Packing and dispatch crews secure crates, pipes and pallets with cord, composite or plastic strap. They close each loop with a wire buckle. Pulled by hand alone, the loop stays too slack for transport. The crews need a hand-operated strapping tensioner that pulls the loop tight, holds it between pulls, then lets go and cuts the surplus tail in one movement.

The buckle closes the loop before tensioning, so the tool must go onto the strap, and come off the tight loop, from one side. It rests on the load while in use. It works in packing halls and covered loading bays, with dust and damp, and gets only a drop of oil now and then.  Parts that wear against the strap must be replaceable in the user's own workshop with hand tools.

| Item | Target or limit |
|---|---|
| Yearly volume | 4,000 |
| Strap to be handled | 13, 16 and 19 mm wide, 0.6 to 1.2 mm thick |
| Strap tension | at least 1,750 N |
| Hand force for that tension | at most 200 N |
| Slack taken up after pulling by hand | at least 150 mm |
| Strap movement between holding positions | at most 8 mm |
| Opening for the strap where the tool holds it | at least 2 mm |
| Hand force to cut the thickest, widest strap | at most 300 N |
| Height of the held strap above the load | at most 12 mm |
| Overload by a strong user | 250 N at the hand, no permanent bending |
| Size at rest, length x width x height | at most 310 x 80 x 160 mm |
| Mass | at most 1.3 kg |
| Duty | 100 loops a working day |

**Design reasoning**

## What the strap asks of the hand

The tool needs a drum or wheel that pulls, a grip that holds the other end of the loop, and a cutter. I design for 1,960 N, 12% above the 1,750 N asked.

- **First turn:** on a 26 mm drum, 1.2 mm strap pulls at a radius of 13.6 mm. 1,960 N x 13.6 mm = 27 N m, or 148 N at a hand 180 mm out.
- **Filled drum:** load side and tail both wind on, so each turn adds 2.4 mm to the radius. Two turns take up 2π x (13.6 + 16) = 186 mm. The last layer pulls at 17.2 mm: 1,750 x 17.2 / 180 = 167 N.
- **Strong user:** 250 N x 180 mm = 45 N m, or 3.3 kN in the strap on the bare drum.

## One open side

The tight loop has to slide out sideways. Drum, gripper and cutter therefore stand out from one wall over a ledge, and everything that drives them sits between two walls.

| Choice | Alternative | Why it loses |
|---|---|---|
| Overhung drum | Drum held at both ends | The frame closes round the strap |
| Slotted windlass | Wheel pressed on the strap | At friction 0.3 it needs 1,750 / 0.3 = 5.8 kN of pressure |
| Hand at 180 mm | Hand at 120 mm | 30 N m / 0.12 m = 250 N on the filled drum |
| Self-locking cam | Spring clamp | Its grip is fixed, so a clamp set for 1,750 N slips under a strong user; a cam grips harder as the pull rises |
| 18 ratchet teeth | 12 teeth | 30° at 17.2 mm radius is 9 mm of strap |
| Aluminium castings | Iron castings | About 2.6 times the density; castings of only 115 g would use up the 180 g left under the mass limit, and these weigh several times that |

## Windlass and ratchet

Two crossed slots, 2.5 mm wide, split the drum into four prongs and take the strap from the end. Past the drum come a 25 mm journal, a 22 mm hexagon for the ratchet wheel and a 20 mm tail. The sizes step down, so the windlass goes in from the strap side and one circlip holds it.

The overhang loads the large bush in the wall most. With the strap centred 34 mm out, it carries 3.3 kN x 49.6 / 30.6 = 5.4 kN, or 36 MPa over 25 x 6 mm of bronze.

One pawl in the lever drives the wheel and an identical one in the body holds it. At 45 N m a tooth pushes with about 45 / 0.0185 = 2.4 kN. The force passes 7 mm to the wheel's side of the pawl pivot, so load draws the pawl in. The forward stroke of 82° moves four teeth.

## A gripper that tightens itself

The toothed plate's arc has a radius of 17.4 mm, and its centre lies 5.2 mm ahead of the shaft. The loop pulls the strap rearward and rolls the plate in. The wedge angle stays near 18° up to 1.2 mm of strap, so it locks from a friction of 0.33.

With friction 0.3 on the base, the plate presses with 1,960 / (0.325 + 0.3) = 3.1 kN. The resultant, 3.3 kN, acts 17 mm beyond the middle of the outer bush. That bends the 12 mm shaft with 56 N m: 56,000 / 168 mm³ = 333 MPa, and a strong user makes it 333 x 1.7 = 566 MPa. That peak lies in the hard case, which yields far higher; the core under it is stressed less and yields at about 600 MPa. So the shaft should hold, but the core's margin is small: core strength and case depth must be specified, and the shaft tested, before release.

The bush carries 3.3 x 45.3 / 28.3 = 5.3 kN, or 55 MPa over the 12 x 8 mm that the wall backs. A flanged composite bush takes about 140 MPa in slow turning, so it suits this and the strong user's 55 x 1.7 = 94 MPa, with a needle bearing at the other end.

Plate and base plug are separate hard pieces, so they can be renewed. A rim on the plug stops the empty plate and keeps the two rows of teeth 0.15 mm apart.

## Letting go before cutting

Closing the lever into the grip presses a roller on the release lever, which turns the gripper 35° open. A hook on the lever then turns the cutter blade.

The blade is a round bar with a slanting flat, inside a slotted sleeve. Its drive passes through the wall, so the strap side stays open and the edge is enclosed. The flat slopes 4°, so it cuts progressively from the wall outward.

I estimate that the lever reaches the roller 1 to 2° before the edge reaches a 1.2 mm strap. Thicker strap would lose that margin.

## Pieces and how they are made

At 4,000 a year, die casting suits the two complex shapes. The flat parts are laser cut and the round ones turned.

| Piece | Material | Process and what it asks of the shape |
|---|---|---|
| Body, lever | Aluminium A380 | Die cast with slides, bored, tapped, powder coated; 1.5° draft, masked seats |
| Windlass | 42CrMo4 | Turned, hexagon milled, slots sawn, hardened, journals ground; slots open at the end |
| Ratchet wheel, pawls, blade lever | 42CrMo4 | Laser cut, broached or drilled, hardened, faces ground from 7.94 to 7.6 mm |
| Nose hook | 42CrMo4 | Laser cut from 3.42 mm sheet, hardened, bore ground |
| Gripper holder | 16MnCr5 | Turned, milled, case hardened, ground; filleted shoulder |
| Gripper plate | Tool steel O1 | Milled from flat bar, hardened |
| Base plug | 16MnCr5 | Milled; teeth case hardened, thread left soft |
| Cutter sleeve; blade | O1; 16MnCr5 | Turned, milled, hardened, ground to a close fit |
| Release lever | C45 | Laser cut, bored, cross drilled |
| Roller, end bush; axle | 11SMnPb30; C10C | Turned; the axle riveted |
| Pivot screws | 23MnB4 | Cold headed, threads rolled |
| Two small windlass bushes | Phosphor bronze | Turned, pressed in |
| Two large windlass bushes | Bronze CuAl10Ni5Fe4, ordered with a yield point at least 40% above the small bushes' | Turned, pressed in |
| Spring sleeve | Acetal | Turned |
| Springs | Spring steel | Coiled |

Bought: needle bearing HK1010, flanged bush 12 x 14 x 12, circlip DIN 471 20 x 1.2, two 4 x 18 spring pins, wave washer, M4 washer and screws. The wave washer takes up end play and brakes the lever lightly.

## Building from the walls inward

1. Screw the base plug into its bed. Press in bushes and needle bearing; fit the cutter sleeve and its set screw.
2. Fit the holding pawl, its spring and screw.
3. Lower the release lever with roller, main spring and sleeve between the walls. Pin the plate to its holder, push the holder's shaft through and pin it to the release lever.
4. Press the lever's bushes in. Fit hook, spring, pawl and pivot screw in its fork, then the wheel. Lower it in with the wave washer, push the windlass through and fit the circlip.
5. Fit the blade lever and return spring, push the blade in, add washer and screw. Oil.

## Check against the brief

| Target | Verdict |
|---|---|
| 4,000 a year | Processes chosen for it; not costed |
| Strap 13 to 19 mm, 0.6 to 1.2 mm | Met: 21.3 mm clear at the gripper, 22 at the cutter, 24.5 at the drum; narrowest slot 1.6 mm |
| 1,750 N tension | Designed for 1,960 N; to be tested |
| 200 N at the hand | 167 N on the filled drum before friction; to be tested |
| 150 mm of slack | Met: 186 mm in two turns |
| 8 mm between holding positions | Met: 6.0 mm on the filled drum |
| 2 mm opening | Met: about 3 mm |
| 300 N to cut | Estimated 230 N; to be tested |
| Strap 12 mm above the load | Met: 10.6 mm |
| 250 N without bending | Missed, by estimate |
| 310 x 80 x 160 mm | Met: 274 x 71 x 142 mm at rest |
| 1.3 kg | Met with the cast ledge: 1.12 kg; to be weighed with the steel one |
| 100 loops a day, dust and damp | To be tested; blackened steel needs its oil |
| One-sided entry, release and cut in one movement | Met by layout; timing to be tested |
| Wear parts replaceable | Base plug, cutter blade and sleeve: met, with one screw each. Windlass: met, with one circlip. Gripper plate: to be tested, since the gripper shaft must be unpinned and drawn out first |

The overload miss is at the ledge's root. I estimate 113 to 129 MPa there at 1,960 N. A strong user raises the pull 1.7 times, which passes the 160 MPa at which A380 yields. A thicker pad would help, but it lifts the strap, and only 1.4 mm of height is left. So the ledge must become a separate piece of heat-treated steel, which yields far above 129 x 1.7 = 219 MPa and leaves the strap where it is. Its fixing to the aluminium has to be worked out and tested with 3.3 kN in the strap, and its extra weight must fit in the 180 g left.

Besides the gripper shaft, two other places need strength tests. A small bush may start to yield from about 52 N m. In the same phosphor bronze, a large bush's flange would yield from about 206 N at the hand against the forward stop, short of the 250 N. The large bushes are therefore of a bronze with a yield point at least 40% higher, for 206 x 1.4 = 288 N. Harder bronze forgives a dry journal less, so its wear has to be tested too.

The blade passes the slot's floor by 1.1 mm at the far edge of a 19 mm strap, and by about 0.6 mm once play is taken up. A few tools in a thousand may have less than 0.3 mm, though they should still cut through.

The model below still has the cast ledge, which holds up its release.

design.py (build123d, millimetres) builds the pieces and their assembly, and ends with product, the parts list, where each made piece names the folder of its shop programs. Its other words: bodies: what moves as one, the first standing still; joins: how the copies of a body hold; joints: a tree, each at 0 in the pose drawn; flexible: thin and springy; stops: copies that meet at the end of a range; followers: pushed along until they touch; springs: their two ends; order: each copy with the way it comes from, and how far; show: about six seconds of the product at work; yearly: how many are made in a year; spec: the ratings, loads, sizes and flows of such a product. Part 1 of 2:

FILE: design.py
"""Windlass tensioner for 13 to 19 mm cord strap. The nose points to +x; the strap side is +y."""
import math

from build123d import *


def polar(r, angle, centre=(0, 0)):
    return centre[0] + r * math.cos(math.radians(angle)), centre[1] + r * math.sin(math.radians(angle))


def spot(centre, y=0):
    return [centre[0], y, centre[1]]


def toward(angle):
    return spot(polar(1, angle))


def chamfered(d, start, end, edge=0.3):
    """Rows of a cylinder with chamfered ends."""
    return [(d - 2 * edge, start), (d, start + edge), (d, end - edge), (d - 2 * edge, end)]


# Axes, as (x, z); angles run counter-clockwise from +x, seen from the closed side
WINDLASS, CUTTER, GRIPPER = (0, 33), (41, 19.5), (-49.5, 26.5)
LEVER_RISE, RELEASE_ANGLE = 25, 134
PAWL_CIRCLE, HOLD_ANGLE, DRIVE_ANGLE = 37.5, 220, 142  # the two slotted screws
HOLD_PIVOT, DRIVE_PIVOT = polar(PAWL_CIRCLE, HOLD_ANGLE, WINDLASS), polar(PAWL_CIRCLE, DRIVE_ANGLE, WINDLASS)
SQUEEZE, STROKE, GRIPPER_LIFT, BLADE_TURN, PAWL_SWING = 21.5, 82, 35, 33.5, 11
DRAFT, HEX_CORNER, LEAD_IN = 1.5, 1, 0.4
PRESS, END_PRESS, PLAY, CUTTER_PLAY = 0.06, 0.05, 0.1, 0.05  # pressing in closes a bush by 0.04
PLATE_T, GROUND_T, HOOK_T = 7.94, 7.6, 3.42  # stock plate, the same ground on both faces, and stock sheet

# Bought: circlip DIN 471 20 x 1.2, needle bearing HK1010, spring pin ISO 8752 4 x 18, flanged bush ISO 3547, wave washer
CLIP_T = 1.2  # ring thickness
CLIP_LUG = 4  # height of the lugs, across the ring
CLIP_B = 2.6  # ring's width opposite the gap
CLIP_HOLE = 2  # plier holes
CLIP_WIDE = 4  # width of a lug, along the ring
CLIP_GROOVE = 19  # groove diameter
CLIP_GAP = 3.6  # gap between the lugs, fitted
BEARING_BORE = 10  # shaft diameter, inside the needles
BEARING_OD = 14  # outside diameter, once pressed in
BEARING_L = 10  # width
BEARING_NEEDLE = 1.5  # needle diameter
BEARING_N = 18  # needles
BEARING_WALL = 0.5  # cup wall
PIN_D = 4  # nominal diameter: that of the drilled hole
PIN_L = 18  # length
PIN_WALL = 0.8  # wall thickness
PIN_CHAMFER = 0.75  # length of the tapered ends
PIN_SLOT = 0.48  # slot width, fitted
GLIDE_BORE = 12  # shaft diameter
GLIDE_OD = 14  # housing bore
GLIDE_L = 12  # length in all, flange included
GLIDE_FLANGE = 20  # flange diameter
GLIDE_WALL = 1.0  # wall and flange thickness
GLIDE_CH = 0.6  # length of the 20 degree lead-in outside
WAVE_OD = 28  # outer diameter
WAVE_ID = 20.3  # inner diameter
WAVE_T = 0.3  # sheet thickness
WAVE_HIGH = 0.9  # working height, 1.8 when free: its 40 N brake the lever with 0.15 N m

# Body; outlines are rows of (x, z, corner radius)
SIDE = 18.5  # half the width
EDGE_R, GRIP_R, FOOT_R = 1.5, 8, 9
SOLE_DIP = -0.55  # the drafted outline dips under the flat sole
HEEL, FOOT_BACK, FOOT_LEAN, GRIP_Z = (-83.5, 7.5), -214.5, 9.5, 25
BODY_OUTLINE = [(*HEEL, 0), (-66, SOLE_DIP, 0), (55, SOLE_DIP, 14), (60.5, 9, 2.5), (58.7, 11, 0.5), (59, 29.5, 22), (1, 58.7, 42),
                (-208, 38.5, 26), (FOOT_BACK, SOLE_DIP, 0), (-191, SOLE_DIP, 0), (-188.5, GRIP_Z, 10), (-88, GRIP_Z, 9)]
LABEL_L, LABEL_H, LABEL_Z, LABEL_DEEP = 42, 14.5, 10, 0.7
CHANNEL, FLOOR, GRIP_FLOOR, NOSE_WALL, NOSE_TOP, DIE_TOP = 13.3, 3, 28, 55, 22, 70
CHANNEL_OUTLINE = [(-225, GRIP_FLOOR, 0), (-84.5, GRIP_FLOOR, 13), (-80, 10.5, 5), (-65, FLOOR, 6), (NOSE_WALL, FLOOR, 9),
                   (NOSE_WALL + 0.5, NOSE_TOP, 0), (70, NOSE_TOP, 0), (70, DIE_TOP, 0), (-225, DIE_TOP, 0)]
SOLE_CORES = [(-201.5, 0, 13, 28, 24), (GRIPPER[0], -13.2, 16, 5, 15), (-55.5, 26, 3.2, 23, 3), (-48, 17, 3.2, 6, 3.5), (-41, 18, 3.2, 6, 3.5),
              (-33, 27, 3.2, 23, 3), (-24.5, 27, 3.2, 23, 3)]  # x, y, length, width, top
LEDGE_END, LEDGE_T, PAD_T, PAD_X, LEDGE_R = 49, 4.5, 10, (-63, -22), 2.5
PLUG_AT, PLUG_SEAT, PLUG_TOP, PLUG_W, PLUG_R = (-44.5, 45), 7, 10.6, 16, 4  # PLUG_AT is x and y of its screw
PLUG_Y, PLUG_RELIEF, PLUG_RIM = (20.3, LEDGE_END - 0.5), (40.8, 1.6), 0.15  # the rim keeps the teeth of the empty gripper apart
PLUG_TEETH, PLUG_PITCH, PLUG_TOOTH = 12, 1, 0.45
M3, M3_L, M3_HEAD, M3_CLEAR, M3_SUNK = 3, 10, 6.72, 3.4, 0.2  # ISO 10642
HOOK_STOP, TIE_TOP = (-20.6, 19.5), 13
BOSS_R, BOSS_IN, BOSS_OUT, BOSS_FACE = 10, (-8.5, 11.5), 21, 20.5  # bearing bosses of the gripper shaft
BEARING_SEAT = BEARING_OD - 0.03  # R6, for an HK1010 cup and a wrapped bush in light alloy
WINDLASS_PADS, CUTTER_PAD = (12.4, 12), 10.2  # inner faces at the windlass and the cutter

# Lever, along -x from the windlass
FLANK, LEG, FORK = 12.5, 11.7, 5.9  # half widths
FORK_L, FORK_ROOF, HUB_R = 52, 20.3, 20
RELIEF_R, BELLY_R, BACK_R, RIM_R, WEB = 30.5, 5, 2, 1, 3
LEVER_BELLY, LEVER_BACK, SHOULDER, KNOB, ROOF_END = 2.5, 23.5, (-48.3, 0.4), (-188, 32), -7
STOP_END = (-39, 1)  # from SHOULDER to here the squeezed lever lies flat on the bearing bosses
LEVER_OUTLINE = [(ROOF_END, 0, 0), (ROOF_END, LEVER_BACK, 0), (-169.5, 21.5, 35), (*KNOB, 0), (-196, 30, 7.5), (-198, 14, 15),
                 (-179.5, LEVER_BELLY, 38), (-50.5, LEVER_BELLY, 3), (*SHOULDER, 0), (*STOP_END, 0)]
RECESSES = [[(-56, 8.3, 4.5), (-56, 20.5, 4.5), (-155.5, 19, 4.5), (-155.5, 8.3, 3)],
            [(-159.5, 8.3, 3), (-159.5, 19, 4), (-171, 19, 12), (-191, 29.5, 4), (-192, 15, 8), (-180.5, 8.3, 18)]]  # a thin rib between them casts sound

# Windlass and ratchet
TAIL_D, TAIL_BORE, TAIL_END, TAIL_DEEP = 20, 16, -22, 26
JOURNAL_D, HEX, COLLAR_D, DRUM_START = 25, 22, 28, 18.1
DRUM_D, DRUM_BORE, DRUM_END, DRUM_SLOT = 26, 13, 46.5, 2.5
CLIP_SLOT, CLIP_TURN = 1.3, 19  # groove to DIN 471
BUSH_WALL, BUSH_L, FLANGE_OUT, FLANGE_T = 1.5, 6, 2, 1.2
SMALL_BUSH_YS, LARGE_BUSH_YS = (-LEG - WAVE_HIGH, BUSH_L - LEG), (18, 11.95)  # faces of the flanges, in body and lever
TEETH, WHEEL_R, ROOT_R, TOOTH_LEAN, TOOTH_LAND, PAWL_LEAD = 18, 20, 17, 1.8, 2.5, 35
WHEEL_Y, HOOK_Y = -5.6, 2.1  # near faces
PAWL_Y = WHEEL_Y + GROUND_T / 2
EYE_R, EYE_D, PAWL_BACK, PAWL_ARM, PAWL_POCKET, PAWL_WALL, SEAT_DEEP = 4.5, 6.1, -2.5, 9, 4, -5.5, 1.5
WHEEL_AHEAD, HOLD_LIFT, DRIVE_LIFT = 3, 1, 2.2  # unloaded, both pawls lie a little short of their roots
HOOK_BORE, HOOK_RING, HOOK_BACK, HOOK_REACH, HOOK_ANGLE, TIP_R, HOOK_FLAT = JOURNAL_D, 16, 17, 27.2, -24, 3, 5
SCREW_D, SCREW_L, SCREW_SHANK, SCREW_NECK, SCREW_SLOT = 6, 24.5, 19.2, (3.1, 0.9), (1, 1.5)
HOLD_SCREW_Y, DRIVE_SCREW_Y, SCREW_RIB = -16.2, -SCREW_L / 2, 6.2

# Gripper: the plate's teeth lie on an arc ahead of the shaft, and wedge at 18 degrees on any strap up to 1.5 thick
SHAFT_D, SHAFT_FIT, SHAFT_END, SHAFT_STEP, SHAFT_R = BEARING_BORE, GLIDE_BORE - 0.04, -18, (-8, -6.3), 0.8
HEAD_Y, HEAD_END, HEAD_R, SEAT_X, SEAT_R = BOSS_FACE + GLIDE_WALL + 0.2, 44, 9, (-2, 8), 1.5
LUG_Y, LUG_W, LUG_PIN, LUG_SLOT, LUG_FILLET = 32, 8, (3.5, -8.2), 8.3, 0.76  # the pin's hole passes clear of the shaft's fillet
LUG_EDGE, LUG_ROOM = 1.5 * PIN_D, 0.5  # from the pin to the lug's top and ends, and over the lug
LUG_TOP, PLATE_X = LUG_PIN[1] + LUG_EDGE, (LUG_PIN[0] - LUG_EDGE, LUG_PIN[0] + LUG_EDGE)
SLOT_ROOF = LUG_TOP + LUG_ROOM
PLATE_W, PLATE_TOP, CAM = 24.5, -11.8, (5.2, 1.5)  # CAM: centre of the arc
CAM_R = GRIPPER[1] + CAM[1] - PLUG_TOP
CAM_PITCH, CAM_TEETH, VEE, VEE_LEAN = 3.5, range(-7, 5), 60, 14  # degrees; the teeth are sharp and lean against the pull
RELEASE_L, RELEASE_HUB, RELEASE_TIP, RELEASE_Y, CREASE = 45, 9, 4.8, -7.2, 0.4
RELEASE_BORE, RELEASE_FAR, PIN_Y = GLIDE_BORE, RELEASE_Y + PLATE_T, RELEASE_Y + PLATE_T / 2
ROLLER_D, ROLLER_BORE, ROLLER_L, AXLE_D, AXLE_HEAD, DOME = 12, 6, 7, 5, (8.5, 1.5), (8, 2.4)
ROLLER_ROWS = chamfered(ROLLER_D, 0, ROLLER_L, 0.5)
SPACER_ROWS, SPACER_BORE = chamfered(14.4, 0, 8.4), 12.1
WIRE, COIL_R, COIL_PITCH, COIL_TURNS, COIL_START, COIL_Y = 1.8, 8.5, 1.9, 3.38, 308, 8.4  # main spring
FLOOR_LEG, ARM_LEG, HOOK_BEND, HOOK_LEG = 26.1, 19.7, 2.5, 5

# Cutter
SLEEVE_D, BLADE_D, CUT_SLOT, CUT_START, CUT_END = 20, 15, 1.6, 19, 44
LIP_X, LIP_R, FLARE_L, FLARE = 9.8, 1.5, 3, 20  # rounded lips and flared mouth of the slot
BLADE_REST, RAKE, FLAT_R = 1.05, 4, 0.76  # height of the blade's flat over the axis, its shear angle, and its root
LOCK_Y, LOCK_DEEP, DOG_D, DOG_L, DOG_HOLE = 14, 14, 2.5, 2, 2.55  # set screw, ISO 4028: its dog sets the sleeve's angle and depth
LOCK_MOUTH = (CUTTER[0] + 18, LOCK_Y, CUTTER[1])
DISC_D, DISC_Y, DISC_RECESS, DISC_FLOOR, DISC_BORE, BLADE_END = 18, -17.7, 13, -12.4, 9, -12.5
DISC_COLLAR, DISC_SEAT = 19.5, -11.3
M4, M4_CORE, M4_L, BLADE_TAP = 4, 3.3, 8, 8.5
BLADE_HEX, BLADE_LEVER_Y, COLLAR_R, RETURN_Z, RETURN_END, RETURN_POCKET = 10, -0.6, 8.5, -10.5, 4.5, 2
BLADE_LUG = [(-18.3, 1.2, 2), (-54.5, -49.2, -60), (-11.2, -6.2, 1)]  # the edge meets the strap after the gripper has let go, and overruns the slot by more than the play
BLADE_SHOULDER = BLADE_LEVER_Y + GROUND_T + 0.1

# Compression springs: wire, outside diameter, fitted length
PAWL_SPRING, RETURN_SPRING = (0.5, 4, PAWL_BACK + PAWL_POCKET - PAWL_WALL + SEAT_DEEP), (0.6, 5, 18.5)
PAWL_SEAT, RETURN_SEAT, POINT = 4.5, 5.5, 0.3  # POINT: length of a drill point, in diameters
RETURN_RISE, POCKET_RISE = 4.5, 10  # the return spring climbs from a deep nest to a pocket that leans against the blade's turn
RETURN_NEST = polar(-RETURN_SPRING[2], RETURN_RISE, (RETURN_END, RETURN_Z))
RETURN_MOUTH = polar(PLAY - RETURN_POCKET, POCKET_RISE, (RETURN_END, RETURN_Z))


def rounded(rows):
    """A face through rows of (x, z, corner radius)."""
    with BuildSketch() as face:
        with BuildLine():
            FilletPolyline([row[:2] for row in rows], radius=[row[2] for row in rows], close=True)
        make_face()
    return face.sketch


def belt(*circles):
    """A face whose edge runs counter-clockwise round circles (x, z, radius); a negative radius is a hollow."""
    with BuildSketch() as face:
        with BuildLine():
            runs = []
            for (*a, ra), (*b, rb) in zip(circles, circles[1:] + circles[:1]):
                out = math.degrees(math.atan2(b[1] - a[1], b[0] - a[0]) - math.acos((ra - rb) / math.dist(a, b)))
                runs.append(Line(polar(ra, out, a), polar(rb, out, b)))
            for before, after in zip(runs, runs[1:] + runs[:1]):
                TangentArc(before @ 1, after @ 0, tangent=before % 1)
        make_face()
    return face.sketch


def hexagon(flats):
    return rounded([(*polar(flats / math.sqrt(3), angle), HEX_CORNER) for angle in range(30, 390, 60)])


def across(y):
    """The side-view plane at y. Its normal points to -y."""
    return Plane.XZ.offset(-y)


def shaft(rows, inside=0):
    """A solid of revolution about y, from rows of (diameter, y) and the diameter of its bore."""
    with BuildPart() as part:
        with BuildSketch():
            Polygon([(d / 2, y) for d, y in [(inside, rows[0][1]), *rows, (inside, rows[-1][1])]], align=None)
        revolve(axis=Axis.Y)
    return part.part


def drilled(d, depth, at, along):
    """The room that a twist drill leaves."""
    with BuildPart() as room:
        with BuildSketch(Plane.XZ):
            Polygon((0, -1), (d / 2, -1), (d / 2, depth), (0, depth + POINT * d), align=None)
        revolve(axis=Axis.Z)
    return Plane(at, z_dir=along) * room.part


def bore(d, centre, start, end):
    return Pos(centre[0], 0, centre[1]) * shaft([(d, start), (d, end)])


def bush_seat(d, centre, start, face, wide, lead):
    """A bore with a lead-in, under a spot face that looks toward +y."""
    return Pos(centre[0], 0, centre[1]) * shaft([(d, start), (d, face - lead), (d + 2 * lead, face), (wide, face), (wide, face + 3)])


def seat_row(inside, centre, start, y):
    """The seat of a windlass bush whose flange ends at y."""
    return inside + 2 * BUSH_WALL, centre, start, y - FLANGE_T, inside + 2 * (BUSH_WALL + FLANGE_OUT) + 0.5, LEAD_IN


def screw_hole(centre, y):
    """The hole for a pivot screw whose slotted end lies at y: its shoulder seats in the drill's point."""
    return drilled(SCREW_D, SIDE + y + SCREW_SHANK, spot(centre, -SIDE), (0, 1, 0)) + bore(M4, centre, 0, y + SCREW_L + 1)


def rib(x0, x1, y0, y1, top, r=1.5, base=FLOOR - 1, taper=DRAFT):
    """A drafted block in the body's channel, rounded over its top."""
    with BuildPart() as block:
        with BuildSketch():
            Rectangle(abs(x1 - x0), abs(y1 - y0))
        extrude(amount=top - base, taper=taper)
        fillet(block.edges().filter_by(Axis.Y).group_by(Axis.Z)[-1], r)
    return Pos((x0 + x1) / 2, (y0 + y1) / 2, base) * block.part


def run(part, *points):
    """The edges of a flank that lie on the smooth runs through these points."""
    edges = part.faces().sort_by(Axis.Y)[-1].edges()
    return [edges.sort_by_distance((x, edges[0].center().Y, z))[0] for x, z in points]


def rim_round():
    """What rounds the inner edge of a wall where the palm lies on it."""
    (x1, z1, _), (x0, z0, _) = BODY_OUTLINE[6:8]
    slope, rise = math.tan(math.radians(DRAFT)), (z1 - z0) / (x1 - x0)
    y = CHANNEL + (z0 - FLOOR + 1) * slope
    with BuildPart() as cove:
        with BuildSketch(Plane.YZ.offset(x0)), Locations((y + EDGE_R, z0 - y * slope - EDGE_R)):
            Rectangle(2 * EDGE_R, DIE_TOP - z0 + 5, align=(Align.MAX, Align.MIN))
            Circle(EDGE_R + 0.1, mode=Mode.SUBTRACT)
        extrude(amount=math.hypot(1, rise) * (-HUB_R - 1 - x0), dir=(1, rise * slope, rise))
    return cove.part


def body_channel():
    """The room between the walls, as the top core forms it."""
    (gx, gz), (hx, hz), (cx, cz) = GRIPPER, HOLD_PIVOT, CUTTER
    lean, seat, gap = (gz - FLOOR + 1) * math.tan(math.radians(DRAFT)), cx + RETURN_END - RETURN_SPRING[2], GROUND_T / 2 + 0.25
    ribs = [rib(gx - BOSS_R - lean, gx + BOSS_R + lean, y, wall, gz + BOSS_R)  # bearing bosses, which also stop the lever
            for y, wall in ((BOSS_IN[0] + lean, -SIDE), (BOSS_IN[1] - lean, SIDE))]
    for side, pad in zip((-1, 1), WINDLASS_PADS):
        ribs += [rib(-HUB_R, HUB_R, side * pad, side * (SIDE + 2), DIE_TOP + 5),
                 rib(seat - 1, cx + 35, side * CUTTER_PAD, side * SIDE, cz + 13.5, 12)]
    ribs += [rib(gx + 1, gx + 5.5, -SIDE, SIDE, TIE_TOP), rib(hx - 7.5, hx - 3, PAWL_Y + gap + 1.5, SIDE, HOOK_STOP[1] - 1),  # tie the walls against the gripper's wedge force
             rib(hx - 5.5, hx + EYE_R, -SIDE, PAWL_Y - gap, hz + EYE_R, 4),  # boss for the pawl's screw
             rib(hx - 10.5, HOOK_STOP[0], PAWL_Y + gap, PAWL_Y + gap + SCREW_RIB, HOOK_STOP[1])]  # takes the screw's thread, and stops the nose hook flat
    ribs += [rib(hx - 9.5, hx - EYE_R - 0.5, PAWL_Y - gap - 1, PAWL_Y + gap + 1, hz + 13), rib(seat - 3.5, seat + 2, -SIDE, SIDE, cz + RETURN_Z + 2.5)]  # behind the springs
    with BuildPart() as room:
        with BuildSketch(Plane.XZ):
            add(rounded(CHANNEL_OUTLINE))
        extrude(amount=SIDE, both=True)
        with BuildSketch(Plane.XY.offset(FLOOR - 1)):
            Rectangle(500, 2 * CHANNEL)
        extrude(amount=DIE_TOP, taper=-DRAFT, mode=Mode.INTERSECT)
        fillet([room.edges().sort_by_distance((-150, y, GRIP_FLOOR))[0] for y in (-SIDE, SIDE)], GRIP_R / 2)
        add(bore(2 * (HOOK_REACH + TIP_R + 0.7), WINDLASS, HOOK_Y - 1, HOOK_Y + HOOK_T + 1))  # the hook swings through this trough
        add(ribs, mode=Mode.SUBTRACT)
        add([rim_round(), mirror(rim_round(), about=Plane.XZ, mode=Mode.PRIVATE)])
        for x, y, z, d in ((hx + PAWL_WALL - SEAT_DEEP, PAWL_Y, hz + PAWL_ARM, PAWL_SEAT), (seat, BLADE_LEVER_Y + GROUND_T / 2, cz + RETURN_NEST[1], RETURN_SEAT)):
            add(rib(x, x + 4, y - d / 2, y + d / 2, z + 8, base=z - d / 2, taper=-DRAFT))  # nest for a spring's end
    return room.part


def sole_hollows():
    """Pockets that core out the foot, the near bearing boss and the ledge's pad from below."""
    with BuildPart() as hollows:
        for x, y, length, width, top in SOLE_CORES:
            with BuildSketch(), Locations((x, y)):
                RectangleRounded(length, width, 0.4 * min(length, width))
            extrude(amount=top, taper=2 * DRAFT)
            fillet(hollows.edges(Select.LAST).group_by(Axis.Z)[-1], 1)
    return hollows.part


def body_ledge():
    """The ledge under the strap, thicker under the gripper, with the strip of wall that its root blends into."""
    with BuildPart() as ledge:
        with BuildSketch(across(SIDE)) as root:
            add(rounded([(PAD_X[0], -3, 0), (CUTTER[0] + 5, -3, 0), (CUTTER[0] + 4, LEDGE_T, 2), (PAD_X[1] + 16, LEDGE_T, 6), (PAD_X[1], PAD_T, 6), (PAD_X[0], PAD_T, 4)]))
        extrude(amount=SIDE - LEDGE_END, taper=DRAFT)
        with BuildSketch(across(SIDE)):
            offset(root.sketch, LEDGE_R + 0.2)
        extrude(amount=2 * EDGE_R)
        fillet(ledge.faces().filter_by(Plane.XZ).sort_by(Axis.Y)[1].inner_wires()[0].edges(), LEDGE_R)
    return ledge.part

def body_casting():
    """The body before it is bored."""
    with BuildPart() as body:
        with BuildSketch(Plane.XZ):
            add(rounded(BODY_OUTLINE))
        extrude(amount=-SIDE, taper=DRAFT)
        fillet(run(body.part, (-150, GRIP_Z)), GRIP_R)
        fillet(run(body.part, (-100, 50), (0, 0), (HEEL[0] + 12, 3)), EDGE_R)
        with BuildSketch(Plane((FOOT_BACK + FOOT_R, SIDE - FOOT_R + 0.5, 0), (1, 0, 0), (polar(1, 90 - FOOT_LEAN)[0], 0, polar(1, 90 - FOOT_LEAN)[1]))):
            Rectangle(2 * FOOT_R, 2 * FOOT_R, align=(Align.MAX, Align.MIN))
            Circle(FOOT_R + 0.1, mode=Mode.SUBTRACT)
        extrude(amount=50, both=True, mode=Mode.SUBTRACT)  # rounds the back of the foot
        mirror(about=Plane.XZ)
        add(body_ledge())
        with BuildSketch(across(SIDE)), Locations(GRIPPER):
            Circle(BOSS_R + 1)
        extrude(amount=SIDE - BOSS_OUT, taper=10)
        split(bisect_by=Plane.XY)
        add([body_channel(), sole_hollows()], mode=Mode.SUBTRACT)
        with BuildSketch(across(-SIDE)), Locations((WINDLASS[0], LABEL_Z)):
            RectangleRounded(LABEL_L, LABEL_H, 1.5)
        extrude(amount=-LABEL_DEEP, taper=15, mode=Mode.SUBTRACT)
    return body.part

BODY_BORES = [seat_row(TAIL_D, WINDLASS, -SIDE, SMALL_BUSH_YS[0]), seat_row(JOURNAL_D, WINDLASS, WINDLASS_PADS[1] - 1, LARGE_BUSH_YS[0]),
              (BEARING_SEAT, GRIPPER, -SIDE, BOSS_FACE, 2 * BOSS_R + 3, GLIDE_WALL), (DISC_D, CUTTER, -SIDE, DISC_SEAT, DISC_COLLAR + 0.3, LEAD_IN),
              (SLEEVE_D, CUTTER, CUTTER_PAD - 1, SIDE, SLEEVE_D + 1, LEAD_IN)]


def plug_bed():
    """The trough of the base plug, about the plug's middle; it is rounded all over, so that it doesn't notch the ledge's root."""
    with BuildPart() as bed, Locations((0, PLUG_Y[0], PLUG_SEAT)):
        Box(PLUG_W, LEDGE_END, 3 * PLUG_R, align=(Align.CENTER, Align.MIN, Align.MIN))
        fillet(bed.edges(), PLUG_R)
        split(bisect_by=Plane.XY.offset(PLUG_SEAT + 1.5 * PLUG_R), keep=Keep.BOTTOM)
    return bed.part


def make_body():
    with BuildPart() as body:
        add(body_casting())
        add([bush_seat(*row) for row in BODY_BORES], mode=Mode.SUBTRACT)
        add(Pos(PLUG_AT[0], 0, 0) * plug_bed(), mode=Mode.SUBTRACT)
        with Locations(Pos(*PLUG_AT) * Rot(180, 0, 0)):
            CounterSinkHole(M3_CLEAR / 2, M3_HEAD / 2 + M3_SUNK, PAD_T, 90)
        add(screw_hole(HOLD_PIVOT, HOLD_SCREW_Y), mode=Mode.SUBTRACT)
        add(drilled(M4, LOCK_DEEP, LOCK_MOUTH, (-1, 0, 0)), mode=Mode.SUBTRACT)  # for the set screw
    return body.part


LEVER_PIVOT = polar(PAWL_CIRCLE, DRIVE_ANGLE + LEVER_RISE)
IN_LEVER = Pos(LEVER_PIVOT[0], PAWL_Y, LEVER_PIVOT[1]) * Rot(0, HOLD_ANGLE - DRIVE_ANGLE - LEVER_RISE, 0)  # where the pawl lies
LEVER_SEAT, SEAT_WAY = list((IN_LEVER * Pos(PAWL_WALL, 0, PAWL_ARM)).position), toward(180 + DRIVE_ANGLE + LEVER_RISE - HOLD_ANGLE)


def lever_fork():
    """The slot of the fork, as its slide forms it."""
    front, tip = ((IN_LEVER * Pos(PAWL_WALL, 0, PAWL_ARM + rise)).position for rise in (6, -6))
    with BuildPart() as slot:
        with BuildSketch(Plane.XY.offset(FORK_ROOF)):
            RectangleRounded(2 * FORK_L, 2 * FORK, 2)
        extrude(amount=-50, taper=-DRAFT)
        fillet(slot.edges().group_by(Axis.Z)[-1], 0.8)
        with BuildSketch(Plane.XZ):  # wedge behind the pawl's spring
            add(rounded([(front.X, front.Z, 0), (tip.X - 0.5, front.Z, 0), (tip.X, tip.Z, 1)]))
        extrude(amount=FLANK, both=True, mode=Mode.SUBTRACT)
    return slot.part


def lever_recesses():
    """The recesses of one flank, rounded at floor and rim."""
    with BuildPart() as cores:
        with BuildSketch(across(FLANK)):
            add([rounded(rows) for rows in RECESSES])
        extrude(amount=FLANK - WEB / 2, taper=4)
        fillet(cores.edges().group_by(Axis.Y)[0], WEB / 2)
        with Locations((0, FLANK, 0)):
            Box(500, 1, 100, align=(Align.CENTER, Align.MIN, Align.CENTER))
        fillet([edge for rim in cores.faces().sort_by(SortBy.AREA)[-2].inner_wires() for edge in rim.edges()], RIM_R)
    return cores.part


def lever_casting():
    """The lever before it is bored."""
    tangent = math.degrees(math.atan2(STOP_END[1], STOP_END[0]) + math.acos(HUB_R / math.hypot(*STOP_END)))
    with BuildPart() as lever:
        with BuildSketch(Plane.XZ):
            add(rounded([*LEVER_OUTLINE, (*polar(HUB_R, tangent), 0)]))
            Circle(HUB_R)
        extrude(amount=-FLANK, taper=DRAFT)
        fillet(run(lever.part, (-100, LEVER_BELLY)), BELLY_R)
        fillet(run(lever.part, (-100, LEVER_BACK)), BACK_R)
        fillet(lever.edges().sort_by_distance(spot(KNOB, BELLY_R))[0], BELLY_R)
        with BuildSketch(across(FLANK)):
            Circle(RELIEF_R)
        extrude(amount=FLANK - LEG, taper=15, mode=Mode.SUBTRACT)
        add(lever_recesses(), mode=Mode.SUBTRACT)
        mirror(about=Plane.XZ)
        add(lever_fork(), mode=Mode.SUBTRACT)
    return lever.part


LEVER_BORES = [seat_row(TAIL_D, (0, 0), -LEG, SMALL_BUSH_YS[1]), seat_row(JOURNAL_D, (0, 0), FORK, LARGE_BUSH_YS[1])]


def make_lever():
    with BuildPart() as lever:
        add(lever_casting())
        add([bush_seat(*row) for row in LEVER_BORES], mode=Mode.SUBTRACT)
        add(screw_hole(LEVER_PIVOT, DRIVE_SCREW_Y), mode=Mode.SUBTRACT)
        add(drilled(PAWL_SEAT, SEAT_DEEP, LEVER_SEAT, SEAT_WAY), mode=Mode.SUBTRACT)  # for the pawl spring
    return lever.part


TAIL_FIT, JOURNAL_FIT, HEX_FIT, CLIP_Y = TAIL_D - PLAY, JOURNAL_D - PLAY, HEX - 0.15, -SIDE - 0.25
WINDLASS_ROWS = [(TAIL_FIT - 1, TAIL_END), (TAIL_FIT, TAIL_END + 0.5), (TAIL_FIT, WHEEL_Y + 0.2), (HEX + 2.5, WHEEL_Y + 1.5), (HEX + 2.5, HOOK_Y), (JOURNAL_FIT, HOOK_Y + 0.6),
                 (JOURNAL_FIT, DRUM_START), (COLLAR_D, DRUM_START), (COLLAR_D, CUT_START), (DRUM_D, CUT_START), (DRUM_D, DRUM_END - 3), (DRUM_D - 3, DRUM_END)]


def make_windlass():
    with BuildPart() as windlass:
        add(shaft(WINDLASS_ROWS))
        add(shaft([(DRUM_D, CLIP_Y - CLIP_SLOT), (DRUM_D, CLIP_Y)], CLIP_GROOVE), mode=Mode.SUBTRACT)
        add(drilled(TAIL_BORE, TAIL_DEEP, (0, TAIL_END, 0), (0, 1, 0)), mode=Mode.SUBTRACT)
        add(drilled(DRUM_BORE, DRUM_END - CUT_START, (0, DRUM_END, 0), (0, -1, 0)), mode=Mode.SUBTRACT)
        with BuildSketch(across(HOOK_Y)):
            Circle(DRUM_D)
            add(hexagon(HEX_FIT), mode=Mode.SUBTRACT)
        extrude(amount=HOOK_Y - WHEEL_Y, mode=Mode.SUBTRACT)
        with BuildSketch(across(DRUM_END)), PolarLocations(0, 2, angular_range=180):
            Rectangle(2 * DRUM_D, DRUM_SLOT)
        extrude(amount=DRUM_END - CUT_START, mode=Mode.SUBTRACT)
    return windlass.part


def bush_rows(inside):
    seat, flange = inside + 2 * BUSH_WALL + PRESS, inside + 2 * (BUSH_WALL + FLANGE_OUT)
    return [(seat - 0.6, -BUSH_L), (seat, 0.6 - BUSH_L), (seat, -FLANGE_T), (flange, -FLANGE_T), (flange, -0.3), (flange - 0.6, 0)]


def make_bush(inside):
    return shaft(bush_rows(inside), inside)


def wheel_outline():
    pitch = 360 / TEETH
    tooth = ((WHEEL_R, -TOOTH_LEAN, 0.3), (ROOT_R, 0, 0.5), (WHEEL_R, pitch - TOOTH_LEAN - TOOTH_LAND, 1))
    return rounded([(*polar(r, k * pitch + a), edge) for k in range(TEETH) for r, a, edge in tooth])


def make_ratchet_wheel():
    with BuildPart() as wheel:
        with BuildSketch(Plane.XZ):
            add(wheel_outline())
            add(hexagon(HEX), mode=Mode.SUBTRACT)
        extrude(amount=-GROUND_T)
    return wheel.part


def pawl_outline():
    centre, face = polar(-PAWL_CIRCLE, HOLD_ANGLE), HOLD_ANGLE - PAWL_LEAD
    nose = [(*polar(0.6, face + 78, polar(r, face - lean, centre)), 0.6) for r, lean in ((ROOT_R + 0.7, TOOTH_LEAN / 4), (WHEEL_R, TOOTH_LEAN))]
    return belt((0, 0, EYE_R), (EYE_R + 10, 2, -10), *nose, (PAWL_BACK + 1.5, PAWL_ARM + 3.5, 1.5), (PAWL_BACK - 1, 4.3, -1))


def make_pawl():
    with BuildPart() as pawl:
        with BuildSketch(Plane.XZ):
            add(pawl_outline())
            Circle(EYE_D / 2, mode=Mode.SUBTRACT)
        extrude(amount=GROUND_T / 2, both=True)
        add(drilled(PAWL_SEAT, PAWL_POCKET, (PAWL_BACK, 0, PAWL_ARM), (1, 0, 0)), mode=Mode.SUBTRACT)
    return pawl.part


def hook_outline():
    """Ring, nose with a flat for the stop, and tail; hollows keep it clear of the holding pawl and the blade lever's tip."""
    nose, flat = polar(HOOK_REACH, HOOK_ANGLE), LEVER_RISE + STROKE + DRAFT - 180
    heel = polar(HOOK_FLAT, flat - 90, polar(TIP_R - 2, flat, nose))
    return belt((0, 0, HOOK_RING), (*polar(HOOK_RING + 3.1, -46), -3), (*heel, 2), (*nose, TIP_R), (*polar(HOOK_BACK + 6.1, -2), -6), (0, 0, HOOK_BACK),
                (*LEVER_PIVOT, EYE_R + 0.5), (*polar(HOOK_RING + 2.1, 183), -2))


def make_nose_hook():
    with BuildPart() as hook:
        with BuildSketch(Plane.XZ):
            add(hook_outline())
            Circle(HOOK_BORE / 2, mode=Mode.SUBTRACT)
            with Locations(LEVER_PIVOT):
                Circle(EYE_D / 2, mode=Mode.SUBTRACT)
        extrude(amount=-HOOK_T)
    return hook.part


SCREW_FIT = SCREW_D - 0.05
SCREW_CONE = SCREW_SHANK + POINT * (SCREW_D - SCREW_NECK[0])
SCREW_THREAD = SCREW_CONE + SCREW_NECK[1]
SCREW_ROWS = [(SCREW_FIT - 0.6, 0), (SCREW_FIT, 0.3), (SCREW_FIT, SCREW_SHANK), (SCREW_NECK[0], SCREW_CONE), (SCREW_NECK[0], SCREW_THREAD),
              (M4, SCREW_THREAD), (M4, SCREW_L - 0.4), (M4 - 0.8, SCREW_L)]


def make_pivot_screw():
    with BuildPart() as screw:
        add(shaft(SCREW_ROWS))
        Box(SCREW_SLOT[0], 2 * SCREW_SLOT[1], 2 * SCREW_D, mode=Mode.SUBTRACT)
    return screw.part


def holder_outline():
    return belt((0, 0, HEAD_R), *((x, PLATE_TOP + SEAT_R, SEAT_R) for x in SEAT_X))


HOLDER_ROWS = [(SHAFT_D - 1.2, SHAFT_END), (SHAFT_D, SHAFT_END + 0.6), (SHAFT_D, SHAFT_STEP[0]), (SHAFT_FIT, SHAFT_STEP[1]), (SHAFT_FIT, HEAD_Y)]


def make_gripper_holder():
    with BuildPart() as holder:
        add(shaft(HOLDER_ROWS))
        with BuildSketch(across(HEAD_END)):
            add(holder_outline())
        extrude(amount=HEAD_END - HEAD_Y)
        fillet(holder.edges().filter_by(GeomType.CIRCLE).sort_by_distance((0, HEAD_Y, 0))[0], SHAFT_R)
        with BuildSketch(Plane.YZ):  # slot for the plate's lug, its edges broken
            with Locations((LUG_Y, SLOT_ROOF)):
                RectangleRounded(LUG_SLOT, 20, LUG_FILLET, align=(Align.CENTER, Align.MAX))
            with Locations((LUG_Y - LUG_SLOT / 2, PLATE_TOP), (LUG_Y + LUG_SLOT / 2, PLATE_TOP)):
                RegularPolygon(LUG_FILLET, 4)
        extrude(amount=20, both=True, mode=Mode.SUBTRACT)
        add(bore(PIN_D, LUG_PIN, HEAD_Y, HEAD_END), mode=Mode.SUBTRACT)
        with Locations(Pos(0, PIN_Y, 0) * Rot(0, -RELEASE_ANGLE, 0)):
            Hole(PIN_D / 2, SHAFT_D)
    return holder.part


def groove_root(k):
    """The root of the V groove ahead of tooth k, whose flanks run out in two tips on the arc."""
    chord, face = 2 * CAM_R * math.sin(math.radians(CAM_PITCH / 2)), 90 + VEE_LEAN - VEE / 2
    flank = chord * math.sin(math.radians(face + VEE - (k + 0.5) * CAM_PITCH)) / math.sin(math.radians(VEE))
    return polar(flank, face, polar(CAM_R, k * CAM_PITCH - 90, CAM))


GROOVES, PLATE_SOLE = [groove_root(k) for k in (CAM_TEETH[0] - 1, *CAM_TEETH)], CAM[1] - CAM_R


def make_gripper_plate():
    back, front = PLATE_X
    with BuildPart() as plate:
        with BuildSketch(Plane.XZ):
            with Locations((back, PLATE_TOP)):
                Rectangle(front - back, PLATE_TOP - PLATE_SOLE + 0.2, align=(Align.MIN, Align.MAX))
            with Locations(GROOVES):
                Polygon((0, 0), *(polar(6, VEE_LEAN - 90 + side * VEE / 2) for side in (-1, 1)), align=None, mode=Mode.SUBTRACT)
        extrude(amount=PLATE_W / 2, both=True)
        with Locations((back, 0, PLATE_TOP)):
            Box(front - back, LUG_W, LUG_TOP - PLATE_TOP, align=(Align.MIN, Align.CENTER, Align.MIN))
        fillet([plate.edges().sort_by_distance((CAM[0], y, PLATE_TOP))[0] for y in (-LUG_W / 2, LUG_W / 2)], LUG_FILLET)
        add(bore(PIN_D, LUG_PIN, -PLATE_W / 2, PLATE_W / 2), mode=Mode.SUBTRACT)
    return plate.part


PLUG_TIPS = PLUG_TOP - PLUG_RIM
PLUG_GROOVES = [(k - (PLUG_TEETH - 1) / 2) * PLUG_PITCH for k in range(PLUG_TEETH)]


def make_base_plug():
    start, end = PLUG_Y
    with BuildPart() as plug:
        add(plug_bed())
        Box(2 * PLUG_W, 2 * end, 2 * PLUG_TOP, mode=Mode.INTERSECT)
        with BuildSketch(across(PLUG_RELIEF[0])):  # teeth, a little under the rim
            with Locations((0, PLUG_TIPS)):
                Rectangle(2 * PLUG_W, 1, align=(Align.CENTER, Align.MIN))
            with Locations([(x, PLUG_TIPS) for x in PLUG_GROOVES]):
                RegularPolygon(PLUG_TOOTH, 4)
        extrude(amount=PLUG_RELIEF[0] - start, mode=Mode.SUBTRACT)
        with Locations((0, PLUG_RELIEF[0], PLUG_TOP)):
            Box(2 * PLUG_W, PLUG_RELIEF[1], 2 * (PLUG_RIM + PLUG_TOOTH), mode=Mode.SUBTRACT)
        with Locations((0, PLUG_AT[1], PLUG_TOP)):
            Hole(M3 / 2)
    return plug.part


def release_outline():
    return belt((0, 0, RELEASE_HUB), (RELEASE_L, 0, RELEASE_TIP))


def make_release_lever():
    with BuildPart() as arm:
        with BuildSketch(across(RELEASE_FAR)):
            add(release_outline())
        extrude(amount=PLATE_T)
        chamfer(arm.edges().group_by(Axis.Y)[0], CREASE)
        with BuildSketch(Plane.YZ), Locations((RELEASE_Y, 0)):
            RegularPolygon(CREASE, 4)
        extrude(amount=RELEASE_L, mode=Mode.SUBTRACT)
        add([bore(RELEASE_BORE, (0, 0), -SIDE, SIDE), bore(AXLE_D, (RELEASE_L, 0), -SIDE, SIDE)], mode=Mode.SUBTRACT)
        with Locations((0, PIN_Y, 0)):
            Hole(PIN_D / 2, 2 * RELEASE_HUB)
    return arm.part


def make_roller():
    return shaft(ROLLER_ROWS, ROLLER_BORE)


def axle_rows(end):
    shank, journal, head = AXLE_D - 0.05, ROLLER_BORE - PLAY, RELEASE_FAR + ROLLER_L + 0.3
    return [(shank, end), (shank, RELEASE_FAR), (journal, RELEASE_FAR), (journal, head), (AXLE_HEAD[0], head), (AXLE_HEAD[0], head + AXLE_HEAD[1])]


def make_roller_axle():
    d, high = DOME
    with BuildPart() as axle:
        with BuildSketch():
            with BuildLine():
                crown = TangentArc((0, RELEASE_Y - high), (d / 2, RELEASE_Y), tangent=(1, 0))
                Polyline(crown @ 1, (0, RELEASE_Y), crown @ 0)
            make_face()
        revolve(axis=Axis.Y)
        add(shaft(axle_rows(RELEASE_Y)))
    return axle.part


def make_spring_sleeve():
    return shaft(SPACER_ROWS, SPACER_BORE)


COIL_END = COIL_START + 360 * COIL_TURNS
COIL_IN, COIL_WAY = Vector(spot(polar(COIL_R, COIL_START), COIL_Y)), Vector(toward(COIL_START + 90))
COIL_OUT, ARM_WAY = Vector(spot(polar(COIL_R, COIL_END), COIL_Y - COIL_PITCH * COIL_TURNS)), Vector(toward(COIL_END + 90))
FLOOR_TIP, HOOK_CORNER = COIL_IN - COIL_WAY * FLOOR_LEG, COIL_OUT + ARM_WAY * (ARM_LEG + HOOK_BEND)
HOOK_TIP = HOOK_CORNER - Vector(0, HOOK_BEND + HOOK_LEG, 0)


def make_main_spring():
    coil = Plane((0, COIL_Y, 0), x_dir=toward(COIL_START), z_dir=(0, -1, 0)) * Helix(COIL_PITCH, COIL_PITCH * COIL_TURNS, COIL_R)
    with BuildPart() as spring:
        with BuildSketch(Plane(FLOOR_TIP, z_dir=COIL_WAY)):
            Circle(WIRE / 2)
        extrude(amount=FLOOR_LEG)
        with BuildSketch(Plane(COIL_IN, z_dir=COIL_WAY)):
            Circle(WIRE / 2)
        sweep(path=coil, is_frenet=True)
        with BuildLine():
            FilletPolyline(COIL_OUT, HOOK_CORNER, HOOK_TIP, radius=HOOK_BEND)
        with BuildSketch(Plane(COIL_OUT, z_dir=ARM_WAY)):
            Circle(WIRE / 2)
        sweep()
    return spring.part


def make_coil_spring(wire, outside, length):
    with BuildPart() as spring:
        with BuildSketch():
            Circle(outside / 2)
            Circle(outside / 2 - wire, mode=Mode.SUBTRACT)
        extrude(amount=length)
    return spring.part

SLEEVE_FIT, BLADE_FIT, BLADE_JOURNAL, BLADE_HEX_FIT = SLEEVE_D - 0.02, BLADE_D - CUTTER_PLAY, DISC_BORE - 0.15, BLADE_HEX - 0.12
SLEEVE_ROWS = [*chamfered(SLEEVE_FIT, BLADE_SHOULDER + 0.5, CUT_END, 0.5)[:2], (SLEEVE_FIT, CUT_END - 4), (SLEEVE_FIT - 3, CUT_END)]
BLADE_ROWS = [(BLADE_JOURNAL, BLADE_END), (BLADE_JOURNAL, BLADE_LEVER_Y), (BLADE_HEX + 1, BLADE_LEVER_Y), (BLADE_HEX + 1, BLADE_SHOULDER),
              (BLADE_FIT, BLADE_SHOULDER), (BLADE_FIT, CUT_END - 0.5), (BLADE_FIT - 1, CUT_END)]
DISC_ROWS = [*chamfered(DISC_D + END_PRESS, DISC_Y, 0, 0.4)[:2], (DISC_D + END_PRESS, DISC_SEAT), (DISC_COLLAR, DISC_SEAT), *chamfered(DISC_COLLAR, 0, BLADE_LEVER_Y - 0.15)[2:]]
FLARE_ROOT = CUT_END - FLARE_L

def make_cutter_sleeve():
    """The strap runs on the slot's floor, over rounded outer lips; the inner front lip is the fixed shear edge."""
    with BuildPart() as sleeve:
        add(shaft(SLEEVE_ROWS, BLADE_D))
        with BuildSketch(across(CUT_START), mode=Mode.PRIVATE) as slot:
            Rectangle(SLEEVE_D + 2, CUT_SLOT / 2 + LIP_R, align=(Align.CENTER, Align.MIN))
            with Locations((0, CUT_SLOT / 2)):
                RectangleRounded(2 * LIP_X, SLEEVE_D, LIP_R, align=(Align.CENTER, Align.MIN), mode=Mode.SUBTRACT)
        extrude([slot.sketch.face(), slot.sketch.face().mirror(Plane.XY)], amount=CUT_END, dir=(0, 1, 0), mode=Mode.SUBTRACT)
        revolve(slot.sketch, Axis((0, CUT_START, 0), (1, 0, 0)), 180, mode=Mode.SUBTRACT)
        with BuildSketch(Plane.YZ), Locations((FLARE_ROOT - CUT_SLOT / 2 / math.sin(math.radians(FLARE)), 0)):
            Polygon((0, 0), polar(10, -FLARE), polar(10, FLARE), align=None)
        extrude(amount=SLEEVE_D, both=True, mode=Mode.SUBTRACT)
        add(drilled(DOG_HOLE, SLEEVE_D / 4, (SLEEVE_D / 2, LOCK_Y, 0), (-1, 0, 0)), mode=Mode.SUBTRACT)
    return sleeve.part


def make_cutter_blade():
    """At rest it stands over the slot, clear of the strap; its slanting flat shears from the wall outward."""
    with BuildPart() as blade:
        add(shaft(BLADE_ROWS))
        with BuildSketch(across(BLADE_SHOULDER)):
            Circle(BLADE_D)
            add(hexagon(BLADE_HEX_FIT), mode=Mode.SUBTRACT)
        extrude(amount=BLADE_SHOULDER - BLADE_LEVER_Y, mode=Mode.SUBTRACT)
        with BuildSketch(Plane.YZ), Locations(Pos(CUT_START, BLADE_REST) * Rot(0, 0, RAKE) * Pos(-FLAT_R, 0)):
            RectangleRounded(CUT_END, BLADE_D, FLAT_R, align=(Align.MIN, Align.MAX))
        extrude(amount=BLADE_D, both=True, mode=Mode.SUBTRACT)
        add([drilled(M4_CORE, BLADE_TAP + 2.5, (0, BLADE_END, 0), (0, 1, 0)), bore(M4, (0, 0), BLADE_END, BLADE_END + BLADE_TAP)], mode=Mode.SUBTRACT)
    return blade.part


def blade_lever_outline():
    """Collar, hollow lug for the nose hook, leg for the spring, and a toe that rests on the nose wall."""
    back, toe = RETURN_END - RETURN_POCKET, NOSE_WALL - CUTTER[0] - 1.8
    return belt((0, 0, COLLAR_R), *BLADE_LUG, (back - 1, -8.6, -1), (back + 1, -13.5, 1), (6, -12, 2), (toe, -7, 2))


def make_blade_lever():
    with BuildPart() as arm:
        with BuildSketch(Plane.XZ):
            add(blade_lever_outline())
            add(hexagon(BLADE_HEX), mode=Mode.SUBTRACT)
        extrude(amount=-GROUND_T)
        add(drilled(RETURN_SEAT, RETURN_POCKET, spot(RETURN_MOUTH, GROUND_T / 2), toward(POCKET_RISE)), mode=Mode.SUBTRACT)
    return arm.part


def make_end_bush():
    with BuildPart() as bush:
        add(shaft(DISC_ROWS, DISC_BORE))
        add(bore(DISC_RECESS, (0, 0), DISC_Y, DISC_FLOOR), mode=Mode.SUBTRACT)
    return bush.part


def make_clip_ring():
    inner = CLIP_GROOVE / 2  # it sits on the groove's floor
    across = CLIP_GAP / 2 + CLIP_WIDE / 2  # from the middle to a plier hole
    with BuildPart() as ring:
        with BuildSketch() as flat:
            with Locations((0, 0.2 * CLIP_B)):
                Circle(inner + 0.8 * CLIP_B)  # off centre: the ring thins towards its lugs
            with Locations((-across, -0.6 * inner), (across, -0.6 * inner)):
                Rectangle(CLIP_WIDE, inner + CLIP_LUG, align=(Align.CENTER, Align.MAX))
            Circle(inner + CLIP_LUG, mode=Mode.INTERSECT)
            Circle(inner, mode=Mode.SUBTRACT)
            Rectangle(CLIP_GAP, inner + 2 * CLIP_LUG, align=(Align.CENTER, Align.MAX), mode=Mode.SUBTRACT)
            fillet(flat.vertices(), 0.15 * CLIP_B)
            down = math.sqrt((inner + CLIP_LUG - CLIP_HOLE) ** 2 - across**2)
            with Locations((-across, -down), (across, -down)):
                Circle(CLIP_HOLE / 2, mode=Mode.SUBTRACT)  # for the pliers
        extrude(amount=CLIP_T)
    return ring.part


def make_pin_pin():
    with BuildPart() as pin:
        with Locations((0, 0, -PIN_L / 2)):
            Cylinder(PIN_D / 2, PIN_L)
            chamfer(pin.edges().filter_by(GeomType.CIRCLE), PIN_CHAMFER, 0.5 * PIN_WALL)
            Cylinder(PIN_D / 2 - PIN_WALL, PIN_L, mode=Mode.SUBTRACT)
        with Locations((0, -PIN_D / 2, -PIN_L / 2)):
            Box(PIN_SLOT, PIN_D, PIN_L, mode=Mode.SUBTRACT)
    return pin.part


def make_bearing_cup():
    with BuildPart() as cup:
        Cylinder(BEARING_OD / 2, BEARING_L)
        fillet(cup.edges().filter_by(GeomType.CIRCLE), 0.8 * BEARING_WALL)  # drawn and rolled over
        Cylinder(BEARING_OD / 2 - BEARING_WALL, BEARING_L - 2 * BEARING_WALL, mode=Mode.SUBTRACT)
        Cylinder(BEARING_BORE / 2 + 0.2 * BEARING_NEEDLE, BEARING_L, mode=Mode.SUBTRACT)  # the lips keep the cage in
    return Pos(0, 0, BEARING_L / 2) * cup.part


def make_bearing_needles():
    middle, room = (BEARING_BORE + BEARING_NEEDLE) / 2, BEARING_L - 2 * BEARING_WALL
    with BuildPart() as needles:
        Cylinder(middle + 0.25 * BEARING_NEEDLE, room - 0.2)  # the cage
        Cylinder(middle - 0.2 * BEARING_NEEDLE, room, mode=Mode.SUBTRACT)
        with PolarLocations(middle, BEARING_N):
            Cylinder(BEARING_NEEDLE / 2 - 0.01, room - 0.4 * BEARING_NEEDLE - 0.6)
    return Pos(0, 0, BEARING_L / 2) * needles.part


def make_glide_bush():
    lead = GLIDE_CH * math.tan(math.radians(20))
    with BuildPart() as bush:
        with Locations((0, 0, GLIDE_WALL - GLIDE_L)):
            Cylinder(GLIDE_OD / 2, GLIDE_L, align=(Align.CENTER, Align.CENTER, Align.MIN))
        chamfer(bush.edges().filter_by(GeomType.CIRCLE).sort_by(Axis.Z)[0], GLIDE_CH, lead, reference=bush.faces().filter_by(GeomType.CYLINDER)[0])
        Cylinder(GLIDE_FLANGE / 2, GLIDE_WALL, align=(Align.CENTER, Align.CENTER, Align.MIN))
        Cylinder(GLIDE_BORE / 2, 3 * GLIDE_L, mode=Mode.SUBTRACT)
        fillet(bush.edges().filter_by(GeomType.CIRCLE).group_by(Axis.Z)[-1].sort_by(SortBy.RADIUS)[0], 0.9 * GLIDE_WALL)  # the bend
        with Locations((0, -GLIDE_FLANGE / 2, 0)):
            Box(0.1 + 0.008 * GLIDE_OD, GLIDE_FLANGE, 3 * GLIDE_L, mode=Mode.SUBTRACT)  # the joint
    return bush.part


def wave_helper(radius):
    turns = [math.radians(10 * i) for i in range(36)]
    wave = (WAVE_HIGH - WAVE_T) / 2
    return Edge.make_spline([(radius * math.cos(a), radius * math.sin(a), wave + wave * math.cos(3 * a)) for a in turns], periodic=True)


def make_wave_washer():
    with BuildPart() as washer:
        sheet = Face.make_surface_from_curves(wave_helper(WAVE_ID / 2), wave_helper(WAVE_OD / 2))  # the waved underside
        extrude(sheet, amount=WAVE_T, dir=(0, 0, 1))
    return washer.part


def make_washer():
    return shaft([(12, 0), (12, 1)], 4.3)


def make_socket_screw(rows, key):
    """A screw along z, from rows of (diameter, z), with a hexagon socket."""
    with BuildPart() as screw:
        add(Rot(90, 0, 0) * shaft(rows))
        with BuildSketch(Plane.XY.offset(rows[-1][1])):
            RegularPolygon(key / 2, 6, major_radius=False)
        extrude(amount=-0.75 * key, mode=Mode.SUBTRACT)
    return screw.part


BLADE_SCREW_ROWS = [(M4 - 0.9, -M4_L), (M4, 0.5 - M4_L), (M4, 0), (7, 0), (7, 3.6), (6.2, 4)]
SET_SCREW_ROWS = [(DOG_D, -M4_L), (DOG_D, DOG_L - M4_L), (M4 - 0.9, DOG_L - M4_L), (M4, DOG_L + 0.5 - M4_L), (M4, 0)]
PLUG_SCREW_ROWS = [(M3 - 0.6, -M3_L), (M3, 0.3 - M3_L), (M3, (M3 - M3_HEAD) / 2), (M3_HEAD, 0)]


def at(centre, y=0, angle=0):
    return Pos(centre[0], y, centre[1]) * Rot(0, -angle, 0)


ROLLER = polar(RELEASE_L, RELEASE_ANGLE, GRIPPER)
LEVER_AT, WHEEL_ANGLE = at(WINDLASS, 0, -LEVER_RISE), HOLD_ANGLE - PAWL_LEAD - WHEEL_AHEAD
ALONG_X, ALONG_Y = Rot(0, 90, 0), Rot(-90, 0, 0)
BEARING_AT = at(GRIPPER, 0.2 - SIDE) * ALONG_Y
IN_PAWL = Pos(PAWL_WALL - SEAT_DEEP, 0, PAWL_ARM) * ALONG_X
COILS = {"Pawl spring-1": LEVER_AT * IN_LEVER * IN_PAWL, "Pawl spring-2": at(HOLD_PIVOT, PAWL_Y) * IN_PAWL,
         "Return spring-1": at(CUTTER, BLADE_LEVER_Y + GROUND_T / 2) * at(RETURN_NEST, 0, RETURN_RISE) * ALONG_X}
